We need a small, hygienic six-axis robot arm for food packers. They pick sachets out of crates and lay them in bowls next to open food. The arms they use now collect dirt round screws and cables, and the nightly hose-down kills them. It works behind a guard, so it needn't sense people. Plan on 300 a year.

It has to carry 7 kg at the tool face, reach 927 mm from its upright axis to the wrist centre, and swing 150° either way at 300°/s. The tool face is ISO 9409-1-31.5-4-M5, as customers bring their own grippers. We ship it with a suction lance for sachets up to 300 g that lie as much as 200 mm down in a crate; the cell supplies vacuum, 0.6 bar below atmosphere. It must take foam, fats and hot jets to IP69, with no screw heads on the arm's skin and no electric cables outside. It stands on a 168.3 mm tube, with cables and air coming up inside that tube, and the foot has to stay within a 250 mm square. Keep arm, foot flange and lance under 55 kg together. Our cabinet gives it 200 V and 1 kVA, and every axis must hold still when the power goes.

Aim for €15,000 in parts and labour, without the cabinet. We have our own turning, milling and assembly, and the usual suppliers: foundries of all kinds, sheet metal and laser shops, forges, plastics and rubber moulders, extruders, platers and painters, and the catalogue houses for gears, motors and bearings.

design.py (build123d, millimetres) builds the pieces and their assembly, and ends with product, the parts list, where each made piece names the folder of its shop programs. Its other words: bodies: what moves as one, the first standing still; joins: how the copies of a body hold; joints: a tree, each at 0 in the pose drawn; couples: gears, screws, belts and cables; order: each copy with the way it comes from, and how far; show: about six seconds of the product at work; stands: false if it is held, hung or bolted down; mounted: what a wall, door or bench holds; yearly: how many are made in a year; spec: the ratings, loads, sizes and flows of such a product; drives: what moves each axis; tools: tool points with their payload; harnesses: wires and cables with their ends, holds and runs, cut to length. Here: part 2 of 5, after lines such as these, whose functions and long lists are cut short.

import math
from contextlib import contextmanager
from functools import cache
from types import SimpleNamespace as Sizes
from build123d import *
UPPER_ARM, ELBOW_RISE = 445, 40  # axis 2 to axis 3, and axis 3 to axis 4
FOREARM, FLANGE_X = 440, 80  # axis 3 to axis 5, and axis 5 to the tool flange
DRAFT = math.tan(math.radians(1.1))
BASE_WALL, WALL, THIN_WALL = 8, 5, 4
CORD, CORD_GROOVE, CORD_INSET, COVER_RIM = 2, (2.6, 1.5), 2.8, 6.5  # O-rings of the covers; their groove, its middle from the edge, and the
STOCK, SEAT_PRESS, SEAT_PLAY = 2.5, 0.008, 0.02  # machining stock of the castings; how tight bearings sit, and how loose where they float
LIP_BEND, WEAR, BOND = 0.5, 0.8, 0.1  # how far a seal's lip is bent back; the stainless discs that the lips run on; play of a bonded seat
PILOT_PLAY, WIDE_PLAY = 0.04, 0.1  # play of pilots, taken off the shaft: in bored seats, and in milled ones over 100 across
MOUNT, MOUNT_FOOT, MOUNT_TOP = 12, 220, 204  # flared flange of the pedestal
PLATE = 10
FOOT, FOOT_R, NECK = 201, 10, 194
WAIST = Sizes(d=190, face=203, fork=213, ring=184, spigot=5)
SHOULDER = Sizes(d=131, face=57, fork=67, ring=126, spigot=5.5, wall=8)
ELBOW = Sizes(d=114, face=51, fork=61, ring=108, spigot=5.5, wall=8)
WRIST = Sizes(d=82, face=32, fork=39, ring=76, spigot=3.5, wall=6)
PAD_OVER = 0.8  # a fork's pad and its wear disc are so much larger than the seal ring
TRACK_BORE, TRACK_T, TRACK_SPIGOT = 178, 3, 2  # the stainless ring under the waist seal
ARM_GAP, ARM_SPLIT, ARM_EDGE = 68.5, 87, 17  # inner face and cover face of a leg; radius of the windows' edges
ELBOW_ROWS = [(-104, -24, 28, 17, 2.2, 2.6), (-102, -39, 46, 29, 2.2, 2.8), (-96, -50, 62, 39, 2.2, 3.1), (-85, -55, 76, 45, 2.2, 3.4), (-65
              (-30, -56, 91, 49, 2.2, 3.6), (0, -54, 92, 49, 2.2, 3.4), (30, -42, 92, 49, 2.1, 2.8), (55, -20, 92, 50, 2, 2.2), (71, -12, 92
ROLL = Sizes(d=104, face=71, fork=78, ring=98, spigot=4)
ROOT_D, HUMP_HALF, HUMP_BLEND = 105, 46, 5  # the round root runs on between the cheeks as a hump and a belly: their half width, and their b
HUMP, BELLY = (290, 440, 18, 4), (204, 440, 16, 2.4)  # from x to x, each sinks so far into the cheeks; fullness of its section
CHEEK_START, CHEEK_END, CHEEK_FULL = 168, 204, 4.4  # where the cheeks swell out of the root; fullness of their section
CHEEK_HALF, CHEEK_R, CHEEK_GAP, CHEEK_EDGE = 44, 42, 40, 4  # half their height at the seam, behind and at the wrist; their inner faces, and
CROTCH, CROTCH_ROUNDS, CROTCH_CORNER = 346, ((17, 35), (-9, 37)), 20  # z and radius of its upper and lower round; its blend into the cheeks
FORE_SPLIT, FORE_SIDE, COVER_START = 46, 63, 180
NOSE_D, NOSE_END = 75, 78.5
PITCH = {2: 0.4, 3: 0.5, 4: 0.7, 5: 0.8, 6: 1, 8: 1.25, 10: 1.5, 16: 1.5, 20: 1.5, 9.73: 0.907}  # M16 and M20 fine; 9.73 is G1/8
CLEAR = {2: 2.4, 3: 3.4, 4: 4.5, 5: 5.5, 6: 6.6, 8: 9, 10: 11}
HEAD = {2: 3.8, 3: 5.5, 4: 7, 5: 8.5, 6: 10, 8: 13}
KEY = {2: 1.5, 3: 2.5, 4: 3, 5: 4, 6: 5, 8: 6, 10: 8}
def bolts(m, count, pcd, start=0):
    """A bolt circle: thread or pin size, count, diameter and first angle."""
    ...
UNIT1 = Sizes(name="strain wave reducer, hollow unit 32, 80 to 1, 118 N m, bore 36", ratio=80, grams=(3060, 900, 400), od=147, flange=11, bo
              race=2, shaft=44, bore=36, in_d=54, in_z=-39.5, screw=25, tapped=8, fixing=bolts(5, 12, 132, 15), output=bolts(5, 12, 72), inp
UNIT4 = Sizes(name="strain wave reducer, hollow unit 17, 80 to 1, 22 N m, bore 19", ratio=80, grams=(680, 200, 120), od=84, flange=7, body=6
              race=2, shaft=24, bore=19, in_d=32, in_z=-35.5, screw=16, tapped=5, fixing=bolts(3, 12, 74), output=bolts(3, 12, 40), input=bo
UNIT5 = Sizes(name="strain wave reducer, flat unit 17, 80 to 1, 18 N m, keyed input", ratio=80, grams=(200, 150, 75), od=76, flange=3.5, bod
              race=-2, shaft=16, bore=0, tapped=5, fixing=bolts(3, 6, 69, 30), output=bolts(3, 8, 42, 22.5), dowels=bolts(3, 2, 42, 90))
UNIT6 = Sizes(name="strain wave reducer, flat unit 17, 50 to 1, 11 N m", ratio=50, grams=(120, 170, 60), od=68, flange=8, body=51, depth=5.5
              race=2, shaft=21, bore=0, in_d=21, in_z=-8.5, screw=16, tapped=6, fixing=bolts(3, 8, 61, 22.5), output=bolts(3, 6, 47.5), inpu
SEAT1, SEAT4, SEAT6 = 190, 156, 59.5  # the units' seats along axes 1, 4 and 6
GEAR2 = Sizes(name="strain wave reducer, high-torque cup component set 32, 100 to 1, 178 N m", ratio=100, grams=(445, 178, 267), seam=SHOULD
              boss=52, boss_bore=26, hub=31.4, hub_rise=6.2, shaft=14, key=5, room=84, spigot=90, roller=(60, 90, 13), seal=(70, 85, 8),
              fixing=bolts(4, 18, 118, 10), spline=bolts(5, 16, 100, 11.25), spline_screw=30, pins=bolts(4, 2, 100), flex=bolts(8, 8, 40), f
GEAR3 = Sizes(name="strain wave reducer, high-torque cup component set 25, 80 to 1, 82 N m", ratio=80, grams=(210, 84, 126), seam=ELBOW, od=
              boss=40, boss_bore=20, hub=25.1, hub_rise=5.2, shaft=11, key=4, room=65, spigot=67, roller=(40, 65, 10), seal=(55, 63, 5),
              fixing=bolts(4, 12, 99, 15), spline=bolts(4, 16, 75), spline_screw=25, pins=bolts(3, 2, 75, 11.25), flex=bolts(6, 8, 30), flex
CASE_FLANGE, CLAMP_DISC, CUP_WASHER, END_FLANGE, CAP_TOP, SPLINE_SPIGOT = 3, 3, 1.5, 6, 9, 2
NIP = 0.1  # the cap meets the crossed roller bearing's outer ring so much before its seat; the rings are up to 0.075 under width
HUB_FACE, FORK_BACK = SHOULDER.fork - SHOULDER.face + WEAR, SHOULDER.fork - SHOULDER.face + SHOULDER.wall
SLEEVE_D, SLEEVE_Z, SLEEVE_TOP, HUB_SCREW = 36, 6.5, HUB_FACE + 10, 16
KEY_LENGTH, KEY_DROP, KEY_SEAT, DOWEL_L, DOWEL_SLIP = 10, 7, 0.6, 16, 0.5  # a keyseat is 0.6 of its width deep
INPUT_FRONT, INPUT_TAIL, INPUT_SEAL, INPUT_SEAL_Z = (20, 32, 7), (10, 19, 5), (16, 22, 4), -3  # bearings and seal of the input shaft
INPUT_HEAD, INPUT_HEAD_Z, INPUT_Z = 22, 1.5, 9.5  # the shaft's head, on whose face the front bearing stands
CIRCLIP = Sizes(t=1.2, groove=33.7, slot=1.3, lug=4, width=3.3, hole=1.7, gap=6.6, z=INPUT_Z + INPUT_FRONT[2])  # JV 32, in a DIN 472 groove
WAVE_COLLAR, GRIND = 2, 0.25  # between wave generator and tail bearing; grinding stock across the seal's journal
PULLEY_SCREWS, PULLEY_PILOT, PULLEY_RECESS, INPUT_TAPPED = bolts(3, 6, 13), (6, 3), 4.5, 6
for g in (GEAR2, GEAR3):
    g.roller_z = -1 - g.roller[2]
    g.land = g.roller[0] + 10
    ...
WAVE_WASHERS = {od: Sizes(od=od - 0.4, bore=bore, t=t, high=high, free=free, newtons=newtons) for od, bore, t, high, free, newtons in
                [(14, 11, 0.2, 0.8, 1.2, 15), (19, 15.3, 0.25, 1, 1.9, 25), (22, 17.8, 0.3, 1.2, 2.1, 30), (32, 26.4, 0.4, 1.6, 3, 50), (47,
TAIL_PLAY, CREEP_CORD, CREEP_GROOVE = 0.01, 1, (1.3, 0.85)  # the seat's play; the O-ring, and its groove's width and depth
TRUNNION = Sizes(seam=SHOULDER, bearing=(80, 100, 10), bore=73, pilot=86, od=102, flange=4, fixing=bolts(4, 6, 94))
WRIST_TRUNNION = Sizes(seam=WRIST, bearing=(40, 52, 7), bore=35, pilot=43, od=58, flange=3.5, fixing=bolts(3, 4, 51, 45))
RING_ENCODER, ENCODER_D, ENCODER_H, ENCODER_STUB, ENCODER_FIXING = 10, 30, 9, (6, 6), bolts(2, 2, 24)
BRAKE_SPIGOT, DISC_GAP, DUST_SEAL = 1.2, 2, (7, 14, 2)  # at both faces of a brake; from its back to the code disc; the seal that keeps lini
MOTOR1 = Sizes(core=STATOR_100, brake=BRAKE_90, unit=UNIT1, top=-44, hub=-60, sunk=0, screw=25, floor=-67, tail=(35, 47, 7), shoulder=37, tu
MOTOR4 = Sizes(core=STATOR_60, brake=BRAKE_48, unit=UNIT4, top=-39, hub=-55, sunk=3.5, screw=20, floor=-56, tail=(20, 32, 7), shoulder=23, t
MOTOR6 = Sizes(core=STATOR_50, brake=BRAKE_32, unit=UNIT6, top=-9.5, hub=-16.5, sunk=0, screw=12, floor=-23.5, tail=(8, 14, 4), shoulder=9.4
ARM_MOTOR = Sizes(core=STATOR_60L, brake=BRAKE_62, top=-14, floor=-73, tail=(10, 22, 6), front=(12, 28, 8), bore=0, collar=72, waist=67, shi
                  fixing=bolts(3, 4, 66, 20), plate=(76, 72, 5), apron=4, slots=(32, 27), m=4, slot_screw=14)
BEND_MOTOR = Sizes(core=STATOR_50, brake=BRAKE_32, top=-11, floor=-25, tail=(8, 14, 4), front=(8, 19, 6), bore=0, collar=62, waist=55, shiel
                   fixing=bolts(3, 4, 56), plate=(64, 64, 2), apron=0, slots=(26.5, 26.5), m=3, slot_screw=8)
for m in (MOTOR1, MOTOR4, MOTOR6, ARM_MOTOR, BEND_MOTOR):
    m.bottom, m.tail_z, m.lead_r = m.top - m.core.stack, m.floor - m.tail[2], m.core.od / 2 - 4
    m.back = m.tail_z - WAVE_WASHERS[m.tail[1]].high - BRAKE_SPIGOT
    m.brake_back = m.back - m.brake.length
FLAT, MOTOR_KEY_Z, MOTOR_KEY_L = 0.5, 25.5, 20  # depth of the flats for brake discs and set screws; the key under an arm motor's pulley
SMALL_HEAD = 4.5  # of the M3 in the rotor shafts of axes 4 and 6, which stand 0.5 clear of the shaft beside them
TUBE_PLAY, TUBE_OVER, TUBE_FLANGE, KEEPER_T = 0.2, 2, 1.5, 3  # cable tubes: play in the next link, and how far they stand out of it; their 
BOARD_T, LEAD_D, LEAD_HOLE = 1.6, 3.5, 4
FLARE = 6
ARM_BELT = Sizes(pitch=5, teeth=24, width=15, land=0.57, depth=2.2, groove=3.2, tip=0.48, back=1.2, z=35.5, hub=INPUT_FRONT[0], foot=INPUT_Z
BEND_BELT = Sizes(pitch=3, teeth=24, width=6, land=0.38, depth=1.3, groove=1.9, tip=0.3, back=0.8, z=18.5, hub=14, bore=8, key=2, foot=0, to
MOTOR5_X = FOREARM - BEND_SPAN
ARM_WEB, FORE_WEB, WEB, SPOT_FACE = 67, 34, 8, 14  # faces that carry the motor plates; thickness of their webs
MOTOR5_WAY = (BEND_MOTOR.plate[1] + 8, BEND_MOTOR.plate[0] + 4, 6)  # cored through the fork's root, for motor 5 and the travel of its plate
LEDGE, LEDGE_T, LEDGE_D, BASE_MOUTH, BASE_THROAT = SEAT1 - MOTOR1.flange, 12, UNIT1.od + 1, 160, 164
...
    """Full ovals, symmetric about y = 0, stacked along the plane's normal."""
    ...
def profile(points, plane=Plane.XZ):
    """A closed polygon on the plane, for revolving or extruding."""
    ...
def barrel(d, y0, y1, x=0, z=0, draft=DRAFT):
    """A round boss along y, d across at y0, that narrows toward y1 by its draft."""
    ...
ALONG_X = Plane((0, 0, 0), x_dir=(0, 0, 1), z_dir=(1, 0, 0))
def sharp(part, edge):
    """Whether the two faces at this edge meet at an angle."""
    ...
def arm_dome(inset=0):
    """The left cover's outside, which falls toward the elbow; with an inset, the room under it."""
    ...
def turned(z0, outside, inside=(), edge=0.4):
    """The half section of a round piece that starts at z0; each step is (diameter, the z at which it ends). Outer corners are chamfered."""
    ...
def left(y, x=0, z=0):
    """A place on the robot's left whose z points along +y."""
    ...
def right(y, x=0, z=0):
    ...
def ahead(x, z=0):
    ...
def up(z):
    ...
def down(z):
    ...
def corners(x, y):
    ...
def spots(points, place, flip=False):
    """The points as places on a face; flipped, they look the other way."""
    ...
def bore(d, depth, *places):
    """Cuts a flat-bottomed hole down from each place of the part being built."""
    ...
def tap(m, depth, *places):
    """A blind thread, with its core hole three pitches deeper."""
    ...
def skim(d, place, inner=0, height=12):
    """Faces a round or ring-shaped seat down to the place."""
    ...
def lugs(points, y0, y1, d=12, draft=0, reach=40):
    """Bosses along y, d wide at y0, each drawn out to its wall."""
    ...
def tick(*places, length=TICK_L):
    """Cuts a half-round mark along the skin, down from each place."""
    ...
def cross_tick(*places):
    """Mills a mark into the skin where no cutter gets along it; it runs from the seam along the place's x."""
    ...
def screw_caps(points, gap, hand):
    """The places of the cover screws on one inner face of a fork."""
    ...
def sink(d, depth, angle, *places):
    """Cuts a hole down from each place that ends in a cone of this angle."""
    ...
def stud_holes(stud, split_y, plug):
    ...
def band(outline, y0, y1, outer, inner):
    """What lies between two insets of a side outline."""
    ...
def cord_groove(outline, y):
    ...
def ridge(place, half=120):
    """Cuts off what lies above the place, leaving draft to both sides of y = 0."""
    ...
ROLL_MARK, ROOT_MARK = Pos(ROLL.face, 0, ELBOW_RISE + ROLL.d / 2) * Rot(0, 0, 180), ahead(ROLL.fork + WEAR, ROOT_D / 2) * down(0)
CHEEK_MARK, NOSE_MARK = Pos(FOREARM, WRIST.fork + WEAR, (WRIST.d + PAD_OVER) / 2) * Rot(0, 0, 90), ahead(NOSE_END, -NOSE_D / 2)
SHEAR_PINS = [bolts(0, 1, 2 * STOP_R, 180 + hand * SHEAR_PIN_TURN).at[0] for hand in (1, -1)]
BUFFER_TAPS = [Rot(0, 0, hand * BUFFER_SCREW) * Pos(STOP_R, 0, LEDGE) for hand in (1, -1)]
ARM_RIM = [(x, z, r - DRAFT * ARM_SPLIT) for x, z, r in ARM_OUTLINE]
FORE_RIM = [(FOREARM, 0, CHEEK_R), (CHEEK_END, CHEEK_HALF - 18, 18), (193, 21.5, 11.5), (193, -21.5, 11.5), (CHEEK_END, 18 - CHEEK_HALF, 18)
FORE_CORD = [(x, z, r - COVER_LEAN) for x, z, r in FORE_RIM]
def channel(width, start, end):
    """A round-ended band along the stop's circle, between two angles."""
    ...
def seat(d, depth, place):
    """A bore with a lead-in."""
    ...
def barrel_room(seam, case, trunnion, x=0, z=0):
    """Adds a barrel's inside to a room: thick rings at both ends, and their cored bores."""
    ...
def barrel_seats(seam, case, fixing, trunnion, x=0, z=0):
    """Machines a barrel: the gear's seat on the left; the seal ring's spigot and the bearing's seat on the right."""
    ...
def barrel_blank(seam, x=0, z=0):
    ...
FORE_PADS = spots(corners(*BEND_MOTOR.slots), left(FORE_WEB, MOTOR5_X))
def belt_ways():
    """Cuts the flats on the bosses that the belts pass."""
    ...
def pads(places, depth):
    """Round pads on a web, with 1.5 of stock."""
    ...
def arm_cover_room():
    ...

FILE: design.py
@cache
def arm_cover_blank():
    with BuildPart() as blank:
        add(arm_dome())
        add(arm_cover_room(), mode=Mode.SUBTRACT)
        split(bisect_by=side(ARM_SPLIT - ARM_STOCK), keep=Keep.BOTTOM)
    return blank.part


@cache
def arm_cover():
    with BuildPart() as cover:
        add(arm_cover_blank())
        split(bisect_by=side(ARM_SPLIT), keep=Keep.BOTTOM)
        cord_groove(ARM_RIM, ARM_SPLIT)
        tap(4, 12, *[right(-ARM_SPLIT, x, z) for x, z, _ in (*ARM_SCREWS, ARM_STUD)])
    return cover.part


def make_left_arm_cover():
    with BuildPart() as cover:
        add(arm_cover())
        belt_ways()
    return cover.part


def make_right_arm_cover():
    with BuildPart() as cover:
        add(arm_cover())
        mirror(about=Plane.XZ, mode=Mode.REPLACE)
    return cover.part


@cache
def elbow_blank():
    with BuildPart() as blank:
        loft(sections(ELBOW_ROWS, ALONG_X))
        ridge(ahead(ROLL.face + ROLL.spigot + 3, ELBOW_RISE))
        ridge(ahead(ELBOW_ROWS[0][0] + 0.05) * Rot(0, 180, 0))
        add(barrel_blank(ELBOW))
        with Locations(ahead(ROLL.face, ELBOW_RISE)):  # the snout carries drive 4 inside the forearm
            Cylinder(UNIT4.od / 2, SNOUT_END + 5 - ROLL.face, align=ON_FLOOR)
        ridge(ahead(SNOUT_END + 3, ELBOW_RISE))
    return blank.part


@cache
def elbow_room():
    with BuildPart() as room:
        loft(sections(ELBOW_ROOM, ALONG_X))
        barrel_room(ELBOW, GEAR3.od, TRUNNION)
        add(ahead(0, ELBOW_RISE) * Solid.revolve(turned(55, [(UNIT4.od - 2 * WALL, SNOUT_END - 16), (MOTOR4.collar - 2 * STOCK, SNOUT_END + 30)], edge=0), 360, Axis.Z))
        add(lugs([ELBOW_CLIP, ELBOW_EARTH], LUG_T - ELBOW_CLIP_Y, -ELBOW_CLIP_Y), mode=Mode.SUBTRACT)
    return room.part


def make_elbow_housing():
    end = ahead(SNOUT_END, ELBOW_RISE)
    with BuildPart() as housing:
        add(elbow_blank())
        add(elbow_room(), mode=Mode.SUBTRACT)
        barrel_seats(ELBOW, GEAR3.od, GEAR3.fixing, TRUNNION)
        skim(ROLL.d + 20, ahead(ROLL.face, ELBOW_RISE), ROLL.ring)
        skim(ROLL.d + 20, ahead(ROLL.face + ROLL.spigot, ELBOW_RISE), UNIT4.od + 3)
        skim(ROLL.d, end)
        seat(MOTOR4.collar, 17, end)
        tap(UNIT4.fixing.m, 7, *spots(UNIT4.fixing.at, end))
        cross_tick(ROLL_MARK)
        bore(4, LUG_T, *[right(ELBOW_CLIP_Y, x, z) for x, z, _ in (ELBOW_CLIP, ELBOW_EARTH)])
    return housing.part


def ease(x, start, end, height=1):
    """Rises from 0 to the height between start and end, level at both."""
    t = min(max((x - start) / (end - start), 0), 1)
    return height * t * t * (3 - 2 * t)


def fore_section(x, inset):
    """The forearm's section: the root's circle swells to the upright oval of the hump, blended with the flat oval of the cheeks."""
    seam = CHEEK_HALF - ease(x, CHEEK_END, FOREARM, CHEEK_HALF - CHEEK_R)
    height = seam / (1 - (FORE_SPLIT / FORE_SIDE) ** CHEEK_FULL) ** (1 / CHEEK_FULL)
    root, swell, points = ROOT_D / 2, ease(x, CHEEK_START, CHEEK_END), []
    for y, z in bolts(0, 60, 2, 180).at:
        *fall, fullness = HUMP if z > 0 else BELLY
        ovals = (HUMP_HALF, root - ease(x, *fall), fullness), (FORE_SIDE, height, CHEEK_FULL)
        hump, cheek = [(abs(y / (a - inset)) ** n + abs(z / (b - inset)) ** n) ** (-1 / n) for a, b, n in ovals]
        full = max(hump, cheek) + max(HUMP_BLEND - abs(cheek - hump), 0) ** 2 / (4 * HUMP_BLEND)
        share = swell + swell * (1 - swell) * (y ** 6 - 0.3)  # sooner at the flanks, so that each cheek starts in a bow
        r = (root - inset) * (1 - share) + full * share
        points.append((x + inset / 4 * (1 - ease(x, CHEEK_END, FOREARM)), r * y, r * z))
    return Face(Wire([Edge.make_spline(points, periodic=True, parameters=list(range(len(points) + 1)))]))


@cache
def fore_skin(inset=0):
    """The forearm with its covers, before the fork is cut; with an inset, the room inside."""
    with BuildPart() as skin:
        for start, end, count in ((CHEEK_START, CHEEK_END, 6), (CHEEK_END, FOREARM, 18)):
            loft([fore_section(start + (end - start) * k / count, inset) for k in range(count + 1)])
        extrude(skin.faces().filter_by(Plane.YZ).sort_by(Axis.X)[0], CHEEK_START - ROLL.fork + 5)
        revolve(skin.faces().filter_by(Plane.YZ).sort_by(Axis.X)[-1].split(Plane.XY), Axis((FOREARM, 0, 0), (0, 1, 0)), 180)
    return skin.part


def wrist_gap(inset=0):
    """The room between the cheeks, which wraps round the crotch."""
    rounds = [(2 * FOREARM, 0, 125), (240, 95, 30), *[(CROTCH - r, z, -r) for z, r in CROTCH_ROUNDS], (240, -95, 30)]
    with BuildPart() as gap:
        extrude(side(0) * round_outline(rounds, -inset), CHEEK_GAP + inset, both=True)
        fillet(gap.edges().filter_by(Plane.XZ), CROTCH_CORNER + inset)
    return gap.part


def fork_wall():
    """The cheeks are solid up to the covers, and their wall runs on round the crotch, above and below motor 5"""
    with BuildPart() as wall:
        add(wrist_gap(FORE_SPLIT + STOCK - CHEEK_GAP))
        with BuildSketch(side(0)):
            with Locations((MOTOR5_X, 0)):
                RectangleRounded(*MOTOR5_WAY)
        extrude(amount=FORE_SIDE, both=True, mode=Mode.SUBTRACT)
    return wall.part


def cover_flats(x, y):
    """Cuts both sides of the forearm flat, from x forward."""
    add([Solid.make_box(FOREARM, 40, 200, Plane((x, start, -100))) for start in (y, -y - 40)], mode=Mode.SUBTRACT)


def side_opening(y0, y1):
    """What a cover's rim leaves open."""
    return Solid.extrude(side(y0) * round_outline(FORE_RIM, WALL), (0, y1 - y0, 0))


@cache
def forearm_blank():
    with BuildPart() as blank:
        add(fore_skin())
        add(wrist_gap(), mode=Mode.SUBTRACT)
        fillet([e for e in blank.edges() if e.center().X > CHEEK_END and sharp(blank.part, e)], CHEEK_EDGE)
        with BuildSketch(Plane.XY.offset(PAD_TOP - 9)):  # pad of the air outlets
            with Locations((sum(PAD_X) / 2, 0)):
                SlotOverall(PAD_X[1] - PAD_X[0] + 18, PAD_WIDTH + 18)
        extrude(amount=13, taper=45)
        ridge(Pos(sum(PAD_X) / 2, 0, PAD_TOP + 2))
        cover_flats(COVER_START + 1.5, FORE_SPLIT + STOCK)
        ridge(ahead(ROLL.fork + WEAR - 3) * Rot(0, 180, 0))
        for hand in (1, -1):
            add(barrel(WRIST.d + PAD_OVER, hand * (WRIST.fork - 1.5), hand * (CHEEK_GAP + CHEEK_EDGE), FOREARM, 0, 0))
    return blank.part


@cache
def forearm_room():
    with BuildPart() as room:
        add(fore_skin(THIN_WALL))
        split(bisect_by=Plane.YZ.offset(BULKHEAD + 1))
        cover_flats(BULKHEAD, FORE_SPLIT - 3)
        with BuildSketch(Plane.YZ.offset(ROLL.fork - 30)):
            Circle(ROOT_D / 2 - THIN_WALL)
        extrude(amount=BULKHEAD + 30.5 - ROLL.fork)
        add(side_opening(-FORE_SIDE - 8, FORE_SIDE + 8))
        add(wrist_gap(THIN_WALL), mode=Mode.SUBTRACT)
        add(fork_wall(), mode=Mode.SUBTRACT)
        bulkhead = turned(BULKHEAD - 4, [(UNIT4.out_d + 6, BULKHEAD), (2 * ROLL.d, BULKHEAD + WEB), (ROLL_BOSS, ROLL_BOSS_X + 1.5)], edge=0)
        add(ahead(0) * Solid.revolve(bulkhead, 360, Axis.Z), mode=Mode.SUBTRACT)
        with Locations(ahead(BULKHEAD)):
            Cylinder(MOTOR4.tube[0] / 2 - STOCK, 40)
        with BuildSketch(side(FORE_WEB - 1.5)):  # web that carries motor 5
            with Locations((MOTOR5_X + 10, 0)):
                Rectangle(98, 110)
            with Locations((MOTOR5_X, 0)):
                Circle(BEND_MOTOR.collar / 2 + 2, mode=Mode.SUBTRACT)
        extrude(amount=WEB - 3.5, mode=Mode.SUBTRACT)
        add(pads(FORE_PADS, WEB - 2), mode=Mode.SUBTRACT)
        with Locations((BULKHEAD, 0, PAD_TOP - PAD_T)):
            Box(PAD_X[1] - BULKHEAD, 2 * PAD_WIDTH, 20, align=(Align.MIN, Align.CENTER, Align.MIN), mode=Mode.SUBTRACT)
        for hand in (1, -1):
            add(lugs([FORE_STUD], hand * 26, hand * 80, 14), mode=Mode.SUBTRACT)
        add(barrel(WRIST_TRUNNION.pilot - 2 * STOCK, 1.5 - WRIST.fork, -FORE_SIDE, FOREARM, 0, 0))
        add(lugs([FORE_CLIP], 14 - FORE_CLIP_Y, -FORE_CLIP_Y), mode=Mode.SUBTRACT)
    return room.part


def dowel_slot(place):
    """The second dowel of reducer 5 lies in a slot that points at the first."""
    x, y = UNIT5.dowels.at[1]
    return place * round_outline([(x, y + shift, UNIT5.dowels.m / 2) for shift in (-DOWEL_SLIP, DOWEL_SLIP)])


def make_forearm():
    drive, idle = left(WRIST.fork + WRIST.wall, FOREARM), right(WRIST.fork + WRIST.wall, FOREARM)
    back = ahead(BULKHEAD - 2) * Rot(0, 180, 0)
    with BuildPart() as arm:
        add(forearm_blank())
        add(forearm_room(), mode=Mode.SUBTRACT)
        cover_flats(COVER_START, FORE_SPLIT)
        split(bisect_by=Plane.YZ.offset(ROLL.fork + WEAR))
        skim(UNIT4.out_d + 7, back)
        seat(UNIT4.out_d, 2, back)
        bore(UNIT4.shaft + 8, 4, back)
        skim(ROLL_BOSS + 2, ahead(ROLL_BOSS_X), height=2)
        seat(MOTOR4.tube[0] + TUBE_PLAY, ROLL_BOSS_X - BULKHEAD, back * up(-4))
        bore(ROLL_POST.m, ROLL_BOSS_X - BULKHEAD, ahead(ROLL_BOSS_X) * Pos(*ROLL_POST.at))
        bore(CLEAR[UNIT4.output.m], ROLL_BOSS_X - BULKHEAD + 2, *spots(UNIT4.output.at, back))
        stud_holes(FORE_STUD, FORE_SPLIT, FORE_PLUG)
        for hand, at in ((1, left), (-1, right)):
            bore(WRIST.d + 2, 3, at(WRIST.fork + WEAR, FOREARM))
            bore(CLEAR[4], FORE_SPLIT - CHEEK_GAP, *[at(FORE_SPLIT, x, z) for x, z, _ in FORE_SCREWS])
            sink(SCREW_CAP[0], 0, 90, *screw_caps(FORE_SCREWS, CHEEK_GAP, hand))
            skim(WRIST_TRUNNION.od + 4, at(WRIST.fork + WRIST.wall, FOREARM))
        bore(BEND_BELT.hub + 3, WRIST.wall, drive)
        bore(CLEAR[UNIT5.output.m], WRIST.wall, *spots(UNIT5.output.at, drive))
        bore(UNIT5.dowels.m, WRIST.wall, drive * Pos(*UNIT5.dowels.at[0]))
        extrude(dowel_slot(drive), -WRIST.wall, mode=Mode.SUBTRACT)
        seat(WRIST_TRUNNION.pilot, WRIST.wall, idle)
        bore(WRIST_TRUNNION.fixing.m, WRIST.wall, *spots(WRIST_TRUNNION.fixing.at, idle))
        for place in FORE_PADS:
            skim(SPOT_FACE, place)
        bore(BEND_MOTOR.m, WEB - 2, *FORE_PADS)
        tap(4, 9, right(FORE_CLIP_Y, *FORE_CLIP[:2]), right(FORE_CLIP_Y, *FORE_EARTH))
        split(bisect_by=Plane.XY.offset(PAD_TOP), keep=Keep.BOTTOM)
        bore(20, 12, Pos(CAP_X, 0, PAD_TOP))  # M20 x 1.5, for a user socket
        bore(5, 12, *[Pos(x, 0, PAD_TOP) for x in AIR_OUT])
        tick(ROOT_MARK)
        cross_tick(CHEEK_MARK)
    return arm.part


@cache
def forearm_cover_room():
    with BuildPart() as room:
        add(fore_skin(THIN_WALL))
        split(bisect_by=side(CHEEK_GAP), keep=Keep.BOTTOM)
        split(bisect_by=Plane((COVER_START + 8.5, FORE_SPLIT, 0), z_dir=(1, -0.1, 0)))
        add(band(FORE_RIM, FORE_SPLIT - 3, FORE_SPLIT + THIN_WALL, -2, COVER_RIM), mode=Mode.SUBTRACT)
        add(lugs([*FORE_SCREWS, FORE_STUD], FORE_SPLIT - 3, 80, 12, 1.5 * DRAFT), mode=Mode.SUBTRACT)
    return room.part


@cache
def forearm_cover_blank():
    with BuildPart() as blank:
        add(fore_skin())
        add(forearm_cover_room(), mode=Mode.SUBTRACT)
        split(bisect_by=side(FORE_SPLIT - STOCK), keep=Keep.BOTTOM)
        split(bisect_by=Plane((COVER_START + GASKET_GAP - STOCK, FORE_SPLIT, 0), z_dir=(1, -2 * DRAFT, 0)))
    return blank.part


@cache
def make_left_forearm_cover():
    with BuildPart() as cover:
        add(forearm_cover_blank())
        split(bisect_by=side(FORE_SPLIT), keep=Keep.BOTTOM)
        split(bisect_by=Plane.YZ.offset(COVER_START + GASKET_GAP))
        cord_groove(FORE_CORD, FORE_SPLIT)
        tap(4, 10.5, *[right(-FORE_SPLIT, x, z) for x, z, _ in (*FORE_SCREWS, FORE_STUD)])
    return cover.part


def make_right_forearm_cover():
    with BuildPart() as cover:
        add(make_left_forearm_cover())
        mirror(about=Plane.XZ, mode=Mode.REPLACE)
    return cover.part


def make_forearm_cover_gasket():
    """Bonded on the step behind a forearm cover, and flush with the skin."""
    with BuildPart() as gasket:
        with BuildSketch() as outline:
            add(ahead(COVER_START).inverse() * fore_section(COVER_START, 0))
            split(bisect_by=side(FORE_SPLIT), keep=Keep.BOTTOM)
            fillet(outline.vertices(), 0.3)
        extrude(amount=GASKET_T)
    return gasket.part


@cache
def wrist_blank():
    with BuildPart() as blank:
        with BuildSketch(Plane.XZ) as nose:
            Polygon((10, 0), (NOSE_END + 5, 0), (NOSE_END + 5, NOSE_D / 2), (42, NOSE_D / 2), (10, 28), align=None)
            fillet(nose.vertices().sort_by_distance((42, NOSE_D / 2))[0], 30)
        revolve(axis=Axis.X)
        ridge(ahead(NOSE_END + STOCK))
        add(barrel_blank(WRIST))
    return blank.part


@cache
def wrist_room():
    with BuildPart() as room:
        Box(10, 10, 10)
        barrel_room(WRIST, UNIT5.body, WRIST_TRUNNION)
        with Locations(ahead(0)):
            Cylinder(MOTOR6.collar / 2 - STOCK, NOSE_END + 25, align=ON_FLOOR)
        add(lugs([WRIST_EARTH], LUG_T - WRIST_EARTH_Y, -WRIST_EARTH_Y, 10), mode=Mode.SUBTRACT)
    return room.part


def make_wrist_housing():
    ledge = SEAT6 - MOTOR6.flange
    with BuildPart() as housing:
        add(wrist_blank())
        add(wrist_room(), mode=Mode.SUBTRACT)
        barrel_seats(WRIST, UNIT5.body, UNIT5.fixing, WRIST_TRUNNION)
        skim(2 * NOSE_D, ahead(NOSE_END))
        seat(NOSE_SEAL[1], NOSE_END - FLANGE_X + FLANGE_T, ahead(NOSE_END))
        tick(NOSE_MARK)
        bore(NOSE_BORE, NOSE_END - ledge, ahead(NOSE_END))
        bore(MOTOR6.collar, NOSE_DEPTH, ahead(ledge))
        tap(UNIT6.fixing.m, 6.5, *spots(UNIT6.fixing.at, ahead(ledge)))
        bore(4, LUG_T, right(WRIST_EARTH_Y, *WRIST_EARTH[:2]))
    return housing.part


# ---------------------------------------------------------------- Turned pieces of the drives
def ring(d, od, height, edge=0.3):
    with BuildPart() as part:
        revolve(turned(0, [(od, height)], [(d, height)], edge), Axis.Z)
    return part.part


def seal_ring(seam):
    """The blue face seal, bonded on its spigot. Its thin lip leans outward, so a water jet presses it shut; at rest it presses with about 0.05 N a mm."""
    inner, outer, gap = (seam.ring + BOND) / 2, seam.d / 2, seam.fork - seam.face
    lip = [(inner + 0.9, gap - 2.6), (inner + 0.9, gap - 2), (outer - 0.4, gap + LIP_BEND - 0.6), (outer - 1.1, gap + LIP_BEND), (inner, gap - 1.6)]
    with BuildPart() as seal:
        revolve(profile([(inner, 0), (outer, 0), (outer, gap - 2.8)] + lip), Axis.Z)
    return seal.part


def wear_disc(seam, d, screws=None, dowels=None):
    """The lip's track, bonded on the next link. Its chamfer leads the fork on; shims cover the lips meanwhile."""
    with BuildPart() as disc:
        Cylinder((seam.d + PAD_OVER) / 2, WEAR, align=ON_FLOOR)
        chamfer(disc.edges().sort_by(Axis.Z)[-1], 0.3)
        Hole(d / 2)
        if screws:
            bore(CLEAR[screws.m], WEAR, *spots(screws.at, up(WEAR)))
            bore(dowels.m + 2 * BOND, WEAR, *spots(dowels.at, up(WEAR)))
    return disc.part


def pilot(d):
    return d - (PILOT_PLAY if d <= 100 else WIDE_PLAY)

def gear_case(g):
    with BuildPart() as case:
        revolve(turned(g.spline_z, [(pilot(g.od), 0), (g.seam.ring, CASE_FLANGE)],
                       [(g.spigot, g.spline_z + SPLINE_SPIGOT + 0.5), (g.room, g.cup_z), (g.roller[1] - 8, g.roller_z), (g.roller[1] - SEAT_PRESS, CASE_FLANGE)]), Axis.Z)
        bore(CLEAR[g.fixing.m], CASE_FLANGE, *spots(g.fixing.at, up(CASE_FLANGE)))
        tap(g.spline.m, 11.5, *spots(g.spline.at, down(g.spline_z)))
        bore(g.pins.m, 7, *spots(g.pins.at, down(g.spline_z)))
    return case.part


def bearing_cap(g):
    """Clamps the crossed roller bearing's outer ring and carries the grease seal."""
    with BuildPart() as cap:
        revolve(turned(-1, [(g.roller[1] - PILOT_PLAY, CASE_FLANGE + NIP), (g.seam.ring, g.seam.spigot), (g.seal[1] + 8, CAP_TOP)],
                       [(g.roller[1] - 8, CAP_TOP - g.seal[2]), (g.seal[1], CAP_TOP)]), Axis.Z)
        bore(CLEAR[g.fixing.m], g.seam.spigot, *spots(g.fixing.at, up(g.seam.spigot)))
    return cap.part


def output_hub(g):
    """Holds the input's seal. Its face reaches through the wear disc to the fork."""
    outside = [(g.boss_bore - PILOT_PLAY, g.shim_z), (g.roller[0] + SEAT_PRESS, -1)] + ([(g.land, -0.5)] if g.land < g.seal[0] else []) + [(g.seal[0], HUB_FACE)]
    inside = [(INPUT_SEAL[0] + 1, INPUT_SEAL_Z), (INPUT_SEAL[1], INPUT_SEAL_Z + INPUT_SEAL[2]), (INPUT_HEAD + 2, SLEEVE_Z - 0.5), (SLEEVE_D, HUB_FACE)]
    with BuildPart() as hub:
        revolve(turned(g.cup_z - 3, outside, inside), Axis.Z)
        tap(g.output.m, 7.5, *spots(g.output.at, up(HUB_FACE)))
        tap(g.flex.m, 1.35 * g.flex.m, *spots(g.flex.at, down(g.shim_z)))
    return hub.part


def inner_groove(d, z, width):
    """Cuts a groove in a bore, from z upward."""
    skim(d, up(z), height=width)


def creep_groove(size, z):
    """Diameter, lower flank and width of the O-ring's groove round a tail bearing that stands on z."""
    (_, od, length), (width, depth) = size, CREEP_GROOVE
    return od + 2 * depth, z + (length - width) / 2, width


def centring_sleeve(g):
    """Goes in after the fork, and centres it on the hub. It carries the input's front bearing, and its flange takes the screw heads."""
    od = INPUT_FRONT[1]
    with BuildPart() as sleeve:
        revolve(turned(SLEEVE_Z, [(SLEEVE_D - SEAT_PLAY, FORK_BACK), (g.output.pcd + 2 * g.output.m + 1, SLEEVE_TOP)], [(od - 3, INPUT_Z), (od - SEAT_PRESS, SLEEVE_TOP)]), Axis.Z)
        inner_groove(CIRCLIP.groove, CIRCLIP.z, CIRCLIP.slot)
        bore(CLEAR[g.output.m], SLEEVE_TOP - FORK_BACK, *spots(g.output.at, up(SLEEVE_TOP)))
    return sleeve.part


def clamp_disc(g):
    """Lies solidly on the hub under the whole of the flexspline's boss. Its rim holds the bearing's inner ring, through the shim."""
    with BuildPart() as disc:
        add(ring(g.boss_bore + 0.2, g.land, CLAMP_DISC))
        bore(CLEAR[g.flex.m], CLAMP_DISC, *spots(g.flex.at, up(CLAMP_DISC)))
    return disc.part


def cup_washer(g):
    """Spreads the screws' force over the flexspline's boss."""
    with BuildPart() as washer:
        with BuildSketch():
            Circle(g.boss / 2)
            Circle(g.boss_bore / 2, mode=Mode.SUBTRACT)
            with Locations(*g.flex.at):
                Circle(CLEAR[g.flex.m] / 2, mode=Mode.SUBTRACT)
        extrude(amount=CUP_WASHER)
    return washer.part


def end_cap(g):
    """Closes the grease room behind the wave generator, and slides over the input's tail bearing."""
    od = INPUT_TAIL[1]
    floor = g.end_z - WAVE_WASHERS[od].high
    with BuildPart() as cap:
        revolve(turned(floor - 4.2, [(od + 7, g.tail_z - 3), (g.hub + 12, g.back_z - END_FLANGE), (g.od - 1, g.back_z)],
                       [(0, floor - 2.2), (od - 4, floor), (od + TAIL_PLAY, g.tail_z), (g.hub + 5, g.back_z - SPLINE_SPIGOT - 0.5), (g.spigot, g.back_z)]), Axis.Z)
        inner_groove(*creep_groove(INPUT_TAIL, g.end_z))
        bore(CLEAR[g.spline.m], END_FLANGE, *spots(g.spline.at, down(g.back_z - END_FLANGE)))
        bore(g.pins.m, END_FLANGE, *spots(g.pins.at, down(g.back_z - END_FLANGE)))
    return cap.part


def keyseat(d, width, length, z):
    """Cuts a DIN 6885 keyseat toward +y, with its middle at z."""
    extrude(side(d / 2 - KEY_SEAT * width) * Pos(0, z) * round_outline([(0, (width - length) / 2, width / 2), (0, (length - width) / 2, width / 2)]), -width, mode=Mode.SUBTRACT)


def keyway_reach(d, width):
    return d / 2 + (1 - KEY_SEAT) * width + 0.2


def keyway(d, width):
    """Cuts the hub's keyway toward +y, right through."""
    add(Solid.make_box(width, keyway_reach(d, width), 200, Plane((-width / 2, 0, -100))), mode=Mode.SUBTRACT)


def flats(d, z0, z1, *turns):
    """Cuts flats on a shaft; at a turn of 0 the flat looks toward +y."""
    add([Rot(0, 0, turn) * Solid.make_box(d, 2, z1 - z0, Plane((-d / 2, d / 2 - FLAT, z0))) for turn in turns], mode=Mode.SUBTRACT)


def input_shaft(g, stock=0):
    """With the pulley screwed on its head it runs in two bearings. The seal's journal is hardened and ground.
    A screw in its tail clamps bearing, collar and wave generator against its shoulder."""
    top, tail = up(INPUT_Z), g.end_z + 0.3
    with BuildPart() as shaft:
        revolve(turned(tail, [(INPUT_TAIL[0] + SEAT_PRESS, g.tail_z + WAVE_COLLAR + 0.3), (g.shaft - 0.02, g.spline_z), (INPUT_SEAL[0] + stock, INPUT_HEAD_Z), (INPUT_HEAD, INPUT_Z)], edge=0.3), Axis.Z)
        keyseat(g.shaft, g.key, KEY_LENGTH, g.spline_z - KEY_DROP)
        bore(PULLEY_PILOT[0], PULLEY_PILOT[1] + 1, top)
        tap(PULLEY_SCREWS.m, INPUT_TAPPED, *spots(PULLEY_SCREWS.at, top), down(tail))
    return shaft.part


def make_wave_collar():
    """Lies between the wave generator and the tail bearing's inner ring."""
    with BuildPart() as collar:
        revolve(turned(0, [(12.8, WAVE_COLLAR / 4), (18, WAVE_COLLAR)], [(INPUT_TAIL[0] + 0.1, WAVE_COLLAR)], 0), Axis.Z)
    return collar.part


def pitch_radius(belt):
    return belt.teeth * belt.pitch / (2 * math.pi)


def toothed_outline(belt):
    rim, r = pitch_radius(belt) - belt.land, belt.groove / 2
    inner = rim - belt.depth + r
    groove = round_outline([(inner, 0, r), (inner + belt.depth, 0, r + belt.depth * math.sin(math.radians(FLARE)))])
    with BuildSketch(mode=Mode.PRIVATE) as outline:
        Circle(rim)
        with PolarLocations(0, belt.teeth):
            add(groove, mode=Mode.SUBTRACT)
        fillet([v for v in outline.vertices() if math.hypot(v.X, v.Y) > rim - 0.01], belt.tip)
    return outline.sketch


def grooves(belt, z0, z1):
    """Cuts the teeth in a rim of the pitch diameter."""
    with BuildSketch(Plane.XY.offset(z0), mode=Mode.PRIVATE) as gaps:
        Circle(pitch_radius(belt) + 1)
        add(toothed_outline(belt), mode=Mode.SUBTRACT)
    extrude(gaps.sketch, z1 - z0, dir=(0, 0, 1), mode=Mode.SUBTRACT)


def pulley_steps(belt):
    """A long hub, which reaches through the fork to the input shaft, and the rim. The arm's hub has a shoulder over the front bearing."""
    teeth_z, hub = 2 * belt.z - belt.top, belt.hub - PILOT_PLAY
    steps = [(hub, belt.foot + INPUT_FRONT[2] + 0.05), (INPUT_HEAD, teeth_z)] if belt is ARM_BELT else [(hub, teeth_z)]
    return steps + [(2 * pitch_radius(belt), belt.top)]


def trunnion(t):
    """It slides in its bearing, with the shoulder 0.5 clear, so only the gear's bearing locates the fork."""
    face = t.seam.fork - t.seam.face + t.seam.wall
    with BuildPart() as part:
        revolve(turned(t.seam.spigot - t.bearing[2] - 1, [(t.bearing[0] - SEAT_PLAY, t.seam.spigot + 0.5), (t.pilot - PILOT_PLAY, face), (t.od, face + t.flange)], [(t.bore, face + t.flange)], 0.8), Axis.Z)
        bore(CLEAR[t.fixing.m], t.flange, *spots(t.fixing.at, up(face + t.flange)))
    return part.part


def stator_bores(m):
    """The steps inside a motor frame: one bore for the brake's spigot and the tail bearing, and room for the end windings under the stator's shoulder."""
    return [(m.tail[1] + TAIL_PLAY, m.floor), (m.core.od - 2, m.bottom)]


def brake_boss(m):
    """A small brake stands on a boss, beside the stator's lead."""
    return [(m.brake.od, m.tail_z)] if m.brake.od < 2 * m.lead_r - LEAD_HOLE else []


def tail_holes(m):
    inner_groove(*creep_groove(m.tail, m.tail_z))
    bore(m.brake.fixing.m, m.floor - m.back, *spots(m.brake.fixing.at, up(m.floor)))
    bore(LEAD_HOLE, m.floor - m.back, Pos(m.lead_r, 0, m.floor))


def coaxial_frame(m):
    """Centred on the reducer's body, and clamped under its flange."""
    u = m.unit
    waist = [(m.core.od + 6, -u.depth - 6)] if m.collar > m.core.od + 6 else []
    with BuildPart() as frame:
        revolve(turned(m.back, brake_boss(m) + waist + [(pilot(m.collar), -m.flange), (u.od, 0)], stator_bores(m) + [(m.core.od + 0.05, -u.depth - 1), (u.body + PILOT_PLAY, 0)]), Axis.Z)
        bore(CLEAR[u.fixing.m], m.flange, *spots(u.fixing.at, up(0)))
        tail_holes(m)
    return frame.part


def shaft_end(m):
    """Where a rotor shaft ends, behind its brake."""
    return m.brake_back - (RING_ENCODER - 3 if m.bore else ENCODER_STUB[1])


def tail_steps(m):
    """A rotor shaft from its end to its tail bearing's shoulder: the seats of the code disc, the dust seal, the brake's disc and the bearing."""
    stub = [] if m.bore else [(ENCODER_STUB[0] - SEAT_PLAY, m.brake_back - DISC_GAP), (DUST_SEAL[0] - PILOT_PLAY, m.brake_back + DISC_GAP)]
    return stub + [(m.tail[0] - 0.1, m.tail_z), (m.tail[0] + SEAT_PRESS, m.floor)]


def coaxial_shaft(m):
    u = m.unit
    with BuildPart() as shaft:
        revolve(turned(shaft_end(m), tail_steps(m) + [(m.shoulder, m.hub), (m.core.bore - 0.03, m.top + 1), (max(m.core.bore + 3, u.in_d + 5), u.in_z + 2.5)],
                       [(m.bore, u.in_z), (u.in_d + 0.02, u.in_z + 2.5)], 0.3), Axis.Z)
        bore(CLEAR[u.input.m], u.in_z - m.hub, *spots(u.input.at, up(u.in_z)))
        if m.sunk:
            bore(SMALL_HEAD + 0.5, m.hub + m.sunk - m.floor, *spots(u.input.at, down(m.floor)))
        flats(m.tail[0], shaft_end(m), m.back - 1, 0, 180)
    return shaft.part


def belt_frame(m):
    with BuildPart() as frame:
        revolve(turned(m.back, brake_boss(m) + [(m.waist, -m.shield - 13), (m.collar, -m.shield)], stator_bores(m) + [(m.core.od + 0.05, -m.shield)]), Axis.Z)
        tap(m.fixing.m, 9, *spots(m.fixing.at, up(-m.shield)))
        tail_holes(m)
    return frame.part


def motor_shield(m):
    """It slides over the front bearing, which is bonded in with retaining compound."""
    _, od, width = m.front
    with BuildPart() as shield:
        revolve(turned(-width, [(m.core.od, -m.shield), (m.collar, 0), (m.boss - 0.3, m.plate[2])], [(od + SEAT_PLAY, 0), (od - 4, m.plate[2])]), Axis.Z)
        bore(CLEAR[m.fixing.m], m.shield, *spots(m.fixing.at, up(0)))
    return shield.part


def motor_plate(m):
    """Its slots, along y, tension the belt. It lies in heat-conducting paste, and leads the motor's heat into the casting."""
    with BuildPart() as plate:
        with BuildSketch():
            with Locations((0, m.apron / 2)):
                RectangleRounded(m.plate[0], m.plate[1] + m.apron, 4)
            Circle(m.boss / 2, mode=Mode.SUBTRACT)
            with Locations(*m.fixing.at):
                Circle(CLEAR[m.fixing.m] / 2, mode=Mode.SUBTRACT)
            with Locations(*corners(*m.slots)):
                SlotCenterToCenter(3, CLEAR[m.m], rotation=90, mode=Mode.SUBTRACT)
        extrude(amount=m.plate[2])
    return plate.part


def motor_shaft(m):
    d, _, width = m.front
    with BuildPart() as shaft:
        revolve(turned(shaft_end(m), tail_steps(m) + [(m.tail[0] + 1.8, m.bottom - 1), (m.core.bore - 0.03, m.top + 1),
                                      (m.core.bore + 3, m.top + 3), (d + 3, -width), (d + SEAT_PRESS, 1), (d - 0.02, m.tip)], edge=0.3), Axis.Z)
        flats(m.tail[0], shaft_end(m), m.back - 1, 0, 180)
        flats(d, m.flat, m.tip, 180)
        if m.key:
            keyseat(d, m.key, MOTOR_KEY_L, MOTOR_KEY_Z)
    return shaft.part


def cable_tube(m):
    """Keeps the harness off the spinning shaft. It is centred in the encoder's back, where its flange lies under a keeper, and runs right through the next link's bore."""
    (od, inner), back = m.tube, m.brake_back - RING_ENCODER
    top = (FLOOR_TOP - SEAT1 if m is MOTOR1 else ROLL_BOSS_X - SEAT4) + TUBE_OVER
    with BuildPart() as tube:
        revolve(turned(back - KEEPER_T - 1, [(od, back - TUBE_FLANGE), (m.bore + 6, back), (m.bore + 1.9, back + 1.8), (od, top)], [(inner, top)], LEAD_IN), Axis.Z)
    return tube.part


def keeper_recess(m):
    """Diameter and depth of the room for a cable tube's flange."""
    return m.bore + 6.6, TUBE_FLANGE + 0.1


def tube_keeper(m):
    """A two-armed plate under the encoder's screws."""
    fixing = m.brake.reader
    with BuildPart() as keeper:
        with BuildSketch():
            Circle(m.bore / 2 + 6)
            with PolarLocations(fixing.pcd / 4, fixing.count, fixing.start):
                SlotCenterToCenter(fixing.pcd / 2, CLEAR[fixing.m] + 2 * KEEPER_T)
            Circle(m.tube[0] / 2 + 0.3, mode=Mode.SUBTRACT)
            with Locations(*fixing.at):
                Circle(CLEAR[fixing.m] / 2, mode=Mode.SUBTRACT)
        extrude(amount=KEEPER_T)
        bore(*keeper_recess(m), up(KEEPER_T))
    return keeper.part


BUFFER_HOLE = BUFFER_TAPS[0] * up(BUFFER_T - LEDGE)


def make_stop_block():
    """An arc that lies in the channel with its toe under the lip, and the post on its middle."""
    (width, height), inner = STOP_POST, LEDGE_D / 2
    rib, toe = [STOP_R + across / 2 - STOP_PLAY for across in (CHANNEL, UNDERCUT)]
    with BuildPart() as block:
        section = profile([(inner, 0), (toe, 0), (toe, BUFFER_T), (rib, BUFFER_T), (rib, height), (inner, height)])
        revolve(Rot(0, 0, 180 - STOP_ARC / 2) * section, Axis.Z, STOP_ARC)
        with BuildSketch(Plane.XY.offset(STOP_RIB)):
            Circle(toe)
            Rectangle(FOOT, width, mode=Mode.SUBTRACT)
        extrude(amount=height, mode=Mode.SUBTRACT)
        bore(SHEAR_PIN[0], STOP_RIB, *spots(SHEAR_PINS, up(STOP_RIB)))
    return block.part


def make_stop_buffer():
    """Fills the channel under the lip, from the stop block to its end."""
    with BuildPart() as buffer:
        extrude(channel(UNDERCUT - 2 * STOP_PLAY, CHANNEL_END, 180), BUFFER_T, dir=(0, 0, 1))
        split(bisect_by=Plane(Rot(0, 0, -STOP_ARC / 2) * side(BUFFER_GAP).location), keep=Keep.BOTTOM)
        bore(LEDGE_D, BUFFER_T, up(BUFFER_T))
        bore(CLEAR[BUFFER_M], BUFFER_T, BUFFER_HOLE)
    return buffer.part


def make_swing_output_flange():
    """Screwed to reducer 1 from above, and then to the turret from below. It carries the stop's pin, which also clocks the turret."""
    output, thickness = SEAT1 + UNIT1.out_z, FLOOR_TOP - WAIST.fork
    with BuildPart() as flange:
        revolve(turned(WAIST.fork, [(pilot(SWING_FLANGE), FLOOR_TOP)], [(UNIT1.out_d + SEAT_PLAY, output), (UNIT1.shaft + 8, output + 2), (MOTOR1.tube[0] + TUBE_PLAY, FLOOR_TOP)]), Axis.Z)
        bore(SWING_POST.m, thickness, Pos(*SWING_POST.at, FLOOR_TOP))
        bore(CLEAR[UNIT1.output.m], thickness, *spots(UNIT1.output.at, up(FLOOR_TOP)))
        with Locations(*spots(TURRET_SCREWS.at, down(WAIST.fork))):
            CounterBoreHole(CLEAR[TURRET_SCREWS.m] / 2, 5, PLATE_SUNK)
        bore(STRIKER[0], thickness, Pos(STOP_R, 0, FLOOR_TOP))
    return flange.part


def make_waist_wear_ring():
    return ring(TRACK_BORE, NECK, TRACK_T, 0)


def make_cover_stud():
    """z = 0 is the cover's rim. The set screw's cone bears on the slanted flank of its neck."""
    (m, thread), (relief, run_out), (neck, start, end), r = STUD_THREAD, STUD_RELIEF, STUD_NECK, (STUD_D - PILOT_PLAY) / 2
    with BuildPart() as stud:
        revolve(profile([(0, -thread), (m / 2 - 0.5, -thread), (m / 2, 0.5 - thread), (m / 2, -run_out), (relief / 2, -run_out), (relief / 2, 0), (r, 0),
                         (r, start), (neck / 2, start), (neck / 2, end), (r, end + r - neck / 2), (r, STUD_L - LEAD_IN), (r - LEAD_IN, STUD_L), (0, STUD_L)]), Axis.Z)
        with Locations(up(STUD_L)):
            Box(STUD_D, STUD_SLOT, 2 * STUD_SLOT, mode=Mode.SUBTRACT)
    return stud.part


# ---------------------------------------------------------------- Foot, flange, tool and boards
def make_mounting_flange():
    """The top of the pedestal; the cell's builder welds it on a 168.3 mm tube, which leaves the heads of the foot bolts free."""
    with BuildPart() as flange:
        with BuildSketch():
            RectangleRounded(MOUNT_FOOT, MOUNT_FOOT, FOOT_R + 6)
            Circle(MOUNT_HOLE / 2, mode=Mode.SUBTRACT)  # the controller's cables come up through the pedestal
        extrude(amount=MOUNT)
        chamfer(flange.faces().sort_by(Axis.Z)[-1].outer_wire().edges(), (MOUNT_FOOT - MOUNT_TOP) / 2)
        with Locations(*spots(FOOT_BOLTS.at, down(0))):
            CounterSinkHole(CLEAR[FOOT_BOLTS.m] / 2, FOOT_CAP[0] / 2, counter_sink_angle=90)
        bore(FOOT_DOWEL, 8, *spots(FOOT_DOWELS, up(MOUNT)))
    return flange.part


@cache
def make_foot_gasket():
    """Shuts a joint of the base plate at its very edge, so no water stands between aluminium and steel."""
    width, thickness = FOOT_GASKET
    with BuildPart() as gasket:
        with BuildSketch():
            RectangleRounded(FOOT, FOOT, FOOT_R)
            RectangleRounded(FOOT - 2 * width, FOOT - 2 * width, FOOT_R - width, mode=Mode.SUBTRACT)
        extrude(amount=thickness)
    return gasket.part


def make_base_plate():
    with BuildPart() as plate:
        with BuildSketch():
            RectangleRounded(FOOT, FOOT, FOOT_R)
            with Locations(POWER_AT):
                Circle(POWER_SHELL / 2, mode=Mode.SUBTRACT)
            with Locations(*FOOT_BOLTS.at):
                Circle(CLEAR[FOOT_BOLTS.m] / 2, mode=Mode.SUBTRACT)
        extrude(amount=PLATE)
        with Locations(up(PLATE - FOOT_REBATE), down(FOOT_REBATE)):
            add(make_foot_gasket(), mode=Mode.SUBTRACT)
        bore(POWER_WELL, PLATE - POWER_PANEL, Pos(*POWER_AT) * down(0))
        bore(POWER_SCREWS.m, POWER_PANEL, *spots(POWER_SCREWS.at, Pos(*POWER_AT, PLATE)))
        bore(CLEAR[FOOT_DOWEL], PLATE, *spots(FOOT_DOWELS, up(PLATE)))
        with Locations(*spots(PLATE_SCREWS, down(0))):
            CounterBoreHole(CLEAR[5] / 2, 5, PLATE_SUNK)
        bore(16, PLATE, Pos(*SIGNAL_AT, PLATE))  # M16 x 1.5
        bore(5, PLATE, *spots(AIR_IN, up(PLATE)))  # M5 air ports
        tap(3, 6, *spots(BOARD_HOLES, Pos(*BOARD_AT, PLATE)))
        tap(4, 6.5, *spots([EARTH_AT, BASE_CLIP], up(PLATE)))
    return plate.part


def tool_flange_blank():
    with BuildPart() as blank:
        revolve(turned(0, [(NOSE_SEAL[0], FLANGE_COLLAR[1]), (FLANGE_RIM - SEAT_PLAY, FLANGE_T)], [(FLANGE_BORE, FLANGE_T)], 0.3), Axis.Z)
    return blank.part


def make_tool_flange():
    with BuildPart() as flange:
        add(tool_flange_blank())
        skim(FLANGE_COLLAR[0], up(FLANGE_FOOT), FLANGE_RIM - SEAT_PLAY)
        with Locations(*spots(UNIT6.output.at, up(FLANGE_FOOT))):
            CounterSinkHole(CLEAR[UNIT6.output.m] / 2, 1.12 * UNIT6.output.m, counter_sink_angle=90)
        bore(TOOL_SCREWS.m, FLANGE_T, *spots(TOOL_SCREWS.at + TOOL_DOWEL.at, up(FLANGE_T)))
    return flange.part


def make_tool_hub():
    with BuildPart() as hub:
        revolve(turned(-3, [(FLANGE_BORE - PILOT_PLAY, 0), (HUB_D, HUB_L)], [(0, PORT_Z - 4), (LANCE_BORE, HUB_L - LANCE_SEAT), (LANCE_D + 0.1, HUB_L)], 0.5), Axis.Z)
        bore(CLEAR[TOOL_SCREWS.m], HUB_L, *spots(TOOL_SCREWS.at, up(HUB_L)))
        bore(TOOL_PLUG[0], TOOL_SUNK, *spots(TOOL_SCREWS.at, up(HUB_L)))
        bore(TOOL_DOWEL.m, 5, *spots(TOOL_DOWEL.at, down(0)))
        skim(12, PORT_AT)
        bore(5, PORT_THREAD, PORT_AT)
        bore(5 - PITCH[5], HUB_D / 2 - 2, PORT_AT)
    return hub.part


def make_lance():
    with BuildPart() as lance:
        add(ring(LANCE_BORE, LANCE_D, LANCE_L))
        tap(*CUP_THREAD, up(LANCE_L))
    return lance.part


def make_backup_board():
    with BuildPart() as board:
        Box(*BOARD, BOARD_T, align=ON_FLOOR)
        bore(3.2, BOARD_T, *spots(BOARD_HOLES, up(BOARD_T)))
    return board.part


def make_swing_rotor_shaft():
    return coaxial_shaft(MOTOR1)


def make_swing_motor_frame():
    return coaxial_frame(MOTOR1)


def make_swing_cable_tube():
    return cable_tube(MOTOR1)


def make_swing_tube_keeper():
    return tube_keeper(MOTOR1)


def make_waist_seal_ring():
    return seal_ring(WAIST)


def make_shoulder_gear_case():
    return gear_case(GEAR2)


def make_shoulder_output_hub():
    return output_hub(GEAR2)


def make_shoulder_centring_sleeve():
    return centring_sleeve(GEAR2)


def make_shoulder_clamp_disc():
    return clamp_disc(GEAR2)


def make_shoulder_cup_washer():
    return cup_washer(GEAR2)


def make_shoulder_input_shaft(stock=0):
    return input_shaft(GEAR2, stock)


def make_shoulder_end_cap():
    return end_cap(GEAR2)


def make_shoulder_bearing_cap():
    return bearing_cap(GEAR2)


def make_shoulder_seal_ring():
    return seal_ring(SHOULDER)


def make_arm_trunnion():
    return trunnion(TRUNNION)


def make_arm_motor_frame():
    return belt_frame(ARM_MOTOR)


def make_arm_motor_shaft():
    return motor_shaft(ARM_MOTOR)


def make_arm_motor_shield():
    return motor_shield(ARM_MOTOR)


def make_arm_motor_plate():
    return motor_plate(ARM_MOTOR)


def make_arm_input_pulley():
    belt, (d, length) = ARM_BELT, PULLEY_PILOT
    with BuildPart() as pulley:
        revolve(turned(belt.foot - length, [(d - SEAT_PLAY, belt.foot)] + pulley_steps(belt), [(0, belt.top - PULLEY_RECESS), (belt.hub, belt.top)], 0), Axis.Z)
        chamfer([edge for z in (belt.foot - length, belt.foot) for edge in pulley.edges().filter_by_position(Axis.Z, z, z).sort_by(SortBy.LENGTH)[-1:]], 0.3)
        grooves(belt, 2 * belt.z - belt.top, belt.top)
        bore(CLEAR[PULLEY_SCREWS.m], belt.top - belt.foot, *spots(PULLEY_SCREWS.at, up(belt.top)))
    return pulley.part


def make_elbow_gear_case():
    return gear_case(GEAR3)


def make_elbow_output_hub():
    return output_hub(GEAR3)


def make_elbow_centring_sleeve():
    return centring_sleeve(GEAR3)


def make_elbow_clamp_disc():
    return clamp_disc(GEAR3)


def make_elbow_cup_washer():
    return cup_washer(GEAR3)


def make_elbow_input_shaft(stock=0):
    return input_shaft(GEAR3, stock)


def make_elbow_end_cap():
    return end_cap(GEAR3)


def make_elbow_bearing_cap():
    return bearing_cap(GEAR3)


def make_elbow_seal_ring():
    return seal_ring(ELBOW)


def make_roll_rotor_shaft():
    return coaxial_shaft(MOTOR4)


def make_roll_motor_frame():
    return coaxial_frame(MOTOR4)


def make_roll_cable_tube():
    return cable_tube(MOTOR4)


def make_roll_tube_keeper():
    return tube_keeper(MOTOR4)


def make_roll_seal_ring():
    return seal_ring(ROLL)


def make_twist_rotor_shaft():
    return coaxial_shaft(MOTOR6)


def make_twist_motor_frame():
    return coaxial_frame(MOTOR6)


def make_wrist_seal_ring():
    return seal_ring(WRIST)


def make_wrist_trunnion():
    return trunnion(WRIST_TRUNNION)


def make_bend_motor_frame():
    return belt_frame(BEND_MOTOR)


def make_bend_motor_shaft():
    return motor_shaft(BEND_MOTOR)


def make_bend_motor_shield():
    return motor_shield(BEND_MOTOR)


def make_bend_motor_plate():
    return motor_plate(BEND_MOTOR)


def make_bend_input_pulley():
    belt = BEND_BELT
    with BuildPart() as pulley:
        revolve(turned(belt.foot, pulley_steps(belt), [(belt.bore, belt.top)], 0.3), Axis.Z)
        grooves(belt, 2 * belt.z - belt.top, belt.top)
        keyway(belt.bore, belt.key)
    return pulley.part


def make_shoulder_wear_disc():
    return wear_disc(SHOULDER, GEAR2.seal[0] + 3 * BOND)


def make_shoulder_wear_ring():
    return wear_disc(SHOULDER, TRUNNION.pilot + 3 * BOND)


def make_elbow_wear_disc():
    return wear_disc(ELBOW, GEAR3.seal[0] + 3 * BOND)


def make_elbow_wear_ring():
    return wear_disc(ELBOW, TRUNNION.pilot + 3 * BOND)


def make_roll_wear_ring():
    return wear_disc(ROLL, ROLL.ring - 4)


def make_wrist_wear_disc():
    """Bonded only outside the circle that the screws clamp."""
    return wear_disc(WRIST, BEND_BELT.hub + 3, UNIT5.output, UNIT5.dowels)


def make_wrist_wear_ring():
    return wear_disc(WRIST, WRIST_TRUNNION.pilot + 3 * BOND)


# ---------------------------------------------------------------- Bought parts
def screw(standard, m, length, small=False):
    """ISO 4762 cap (or one with a small head), ISO 7380 button or ISO 10642 countersunk head, or an ISO 4026 set screw."""
    r, tip, cap = m / 2, 0.12 * m, (SMALL_HEAD if small else HEAD.get(m, 0)) / 2
    head = {"ISO4762": [(r, 0), (cap, 0), (cap, 0.9 * m), (cap - 0.1 * m, m), (0, m)],
            "ISO7380": [(r, 0), (0.95 * m, 0), (0.95 * m, 0.09 * m), (0.76 * m, 0.33 * m), (0.42 * m, 0.55 * m), (0, 0.55 * m)],
            "ISO10642": [(r, -0.62 * m), (1.12 * m, 0), (0, 0)], "ISO4026": [(r, 0), (0, 0)]}[standard]
    across = KEY[m] if standard == "ISO4762" else 0.5 * m if standard == "ISO4026" else 0.62 * m
    with BuildPart() as part:
        revolve(profile([(0, -length), (r - tip, -length), (r, tip - length)] + head), Axis.Z)
        with BuildSketch(Plane.XY.offset(head[-1][1])):
            RegularPolygon(across / 2, 6, major_radius=False)
        extrude(amount=-0.55 * m if standard == "ISO4762" else -0.35 * m, mode=Mode.SUBTRACT)
    return part.part


def make_screw_cap(size=SCREW_CAP, stem=CAP_PIN):
    (d, t), (pin_d, length) = size, stem
    with BuildPart() as cap:
        revolve(profile([(0, 0), (d / 2, 0), (d / 2 - t, -t), (pin_d / 2, -t), (pin_d / 2, 0.2 - t - length), (pin_d / 2 - 0.2, -t - length), (0, -t - length)]), Axis.Z)
    return cap.part


def make_lock_plug(size=LOCK_PLUG):
    with BuildPart() as plug:
        Cylinder((size[0] + PLUG_PRESS) / 2, size[1], align=(Align.CENTER, Align.CENTER, Align.MAX))
        chamfer(plug.edges().sort_by(Axis.Z)[0], 0.2)
    return plug.part


def pin(d, length):
    return ring(0, d, length)


def wave_washer(w):
    """Three waves, at its working height."""
    rise = (w.high - w.t) / 2
    turns = [math.radians(10 * k) for k in range(36)]
    rims = [Edge.make_spline([(d / 2 * math.cos(t), d / 2 * math.sin(t), rise + rise * math.cos(3 * t)) for t in turns], periodic=True) for d in (w.bore, w.od)]
    with BuildPart() as washer:
        extrude(Face.make_surface_from_curves(*rims), w.t, dir=(0, 0, 1))
    return washer.part
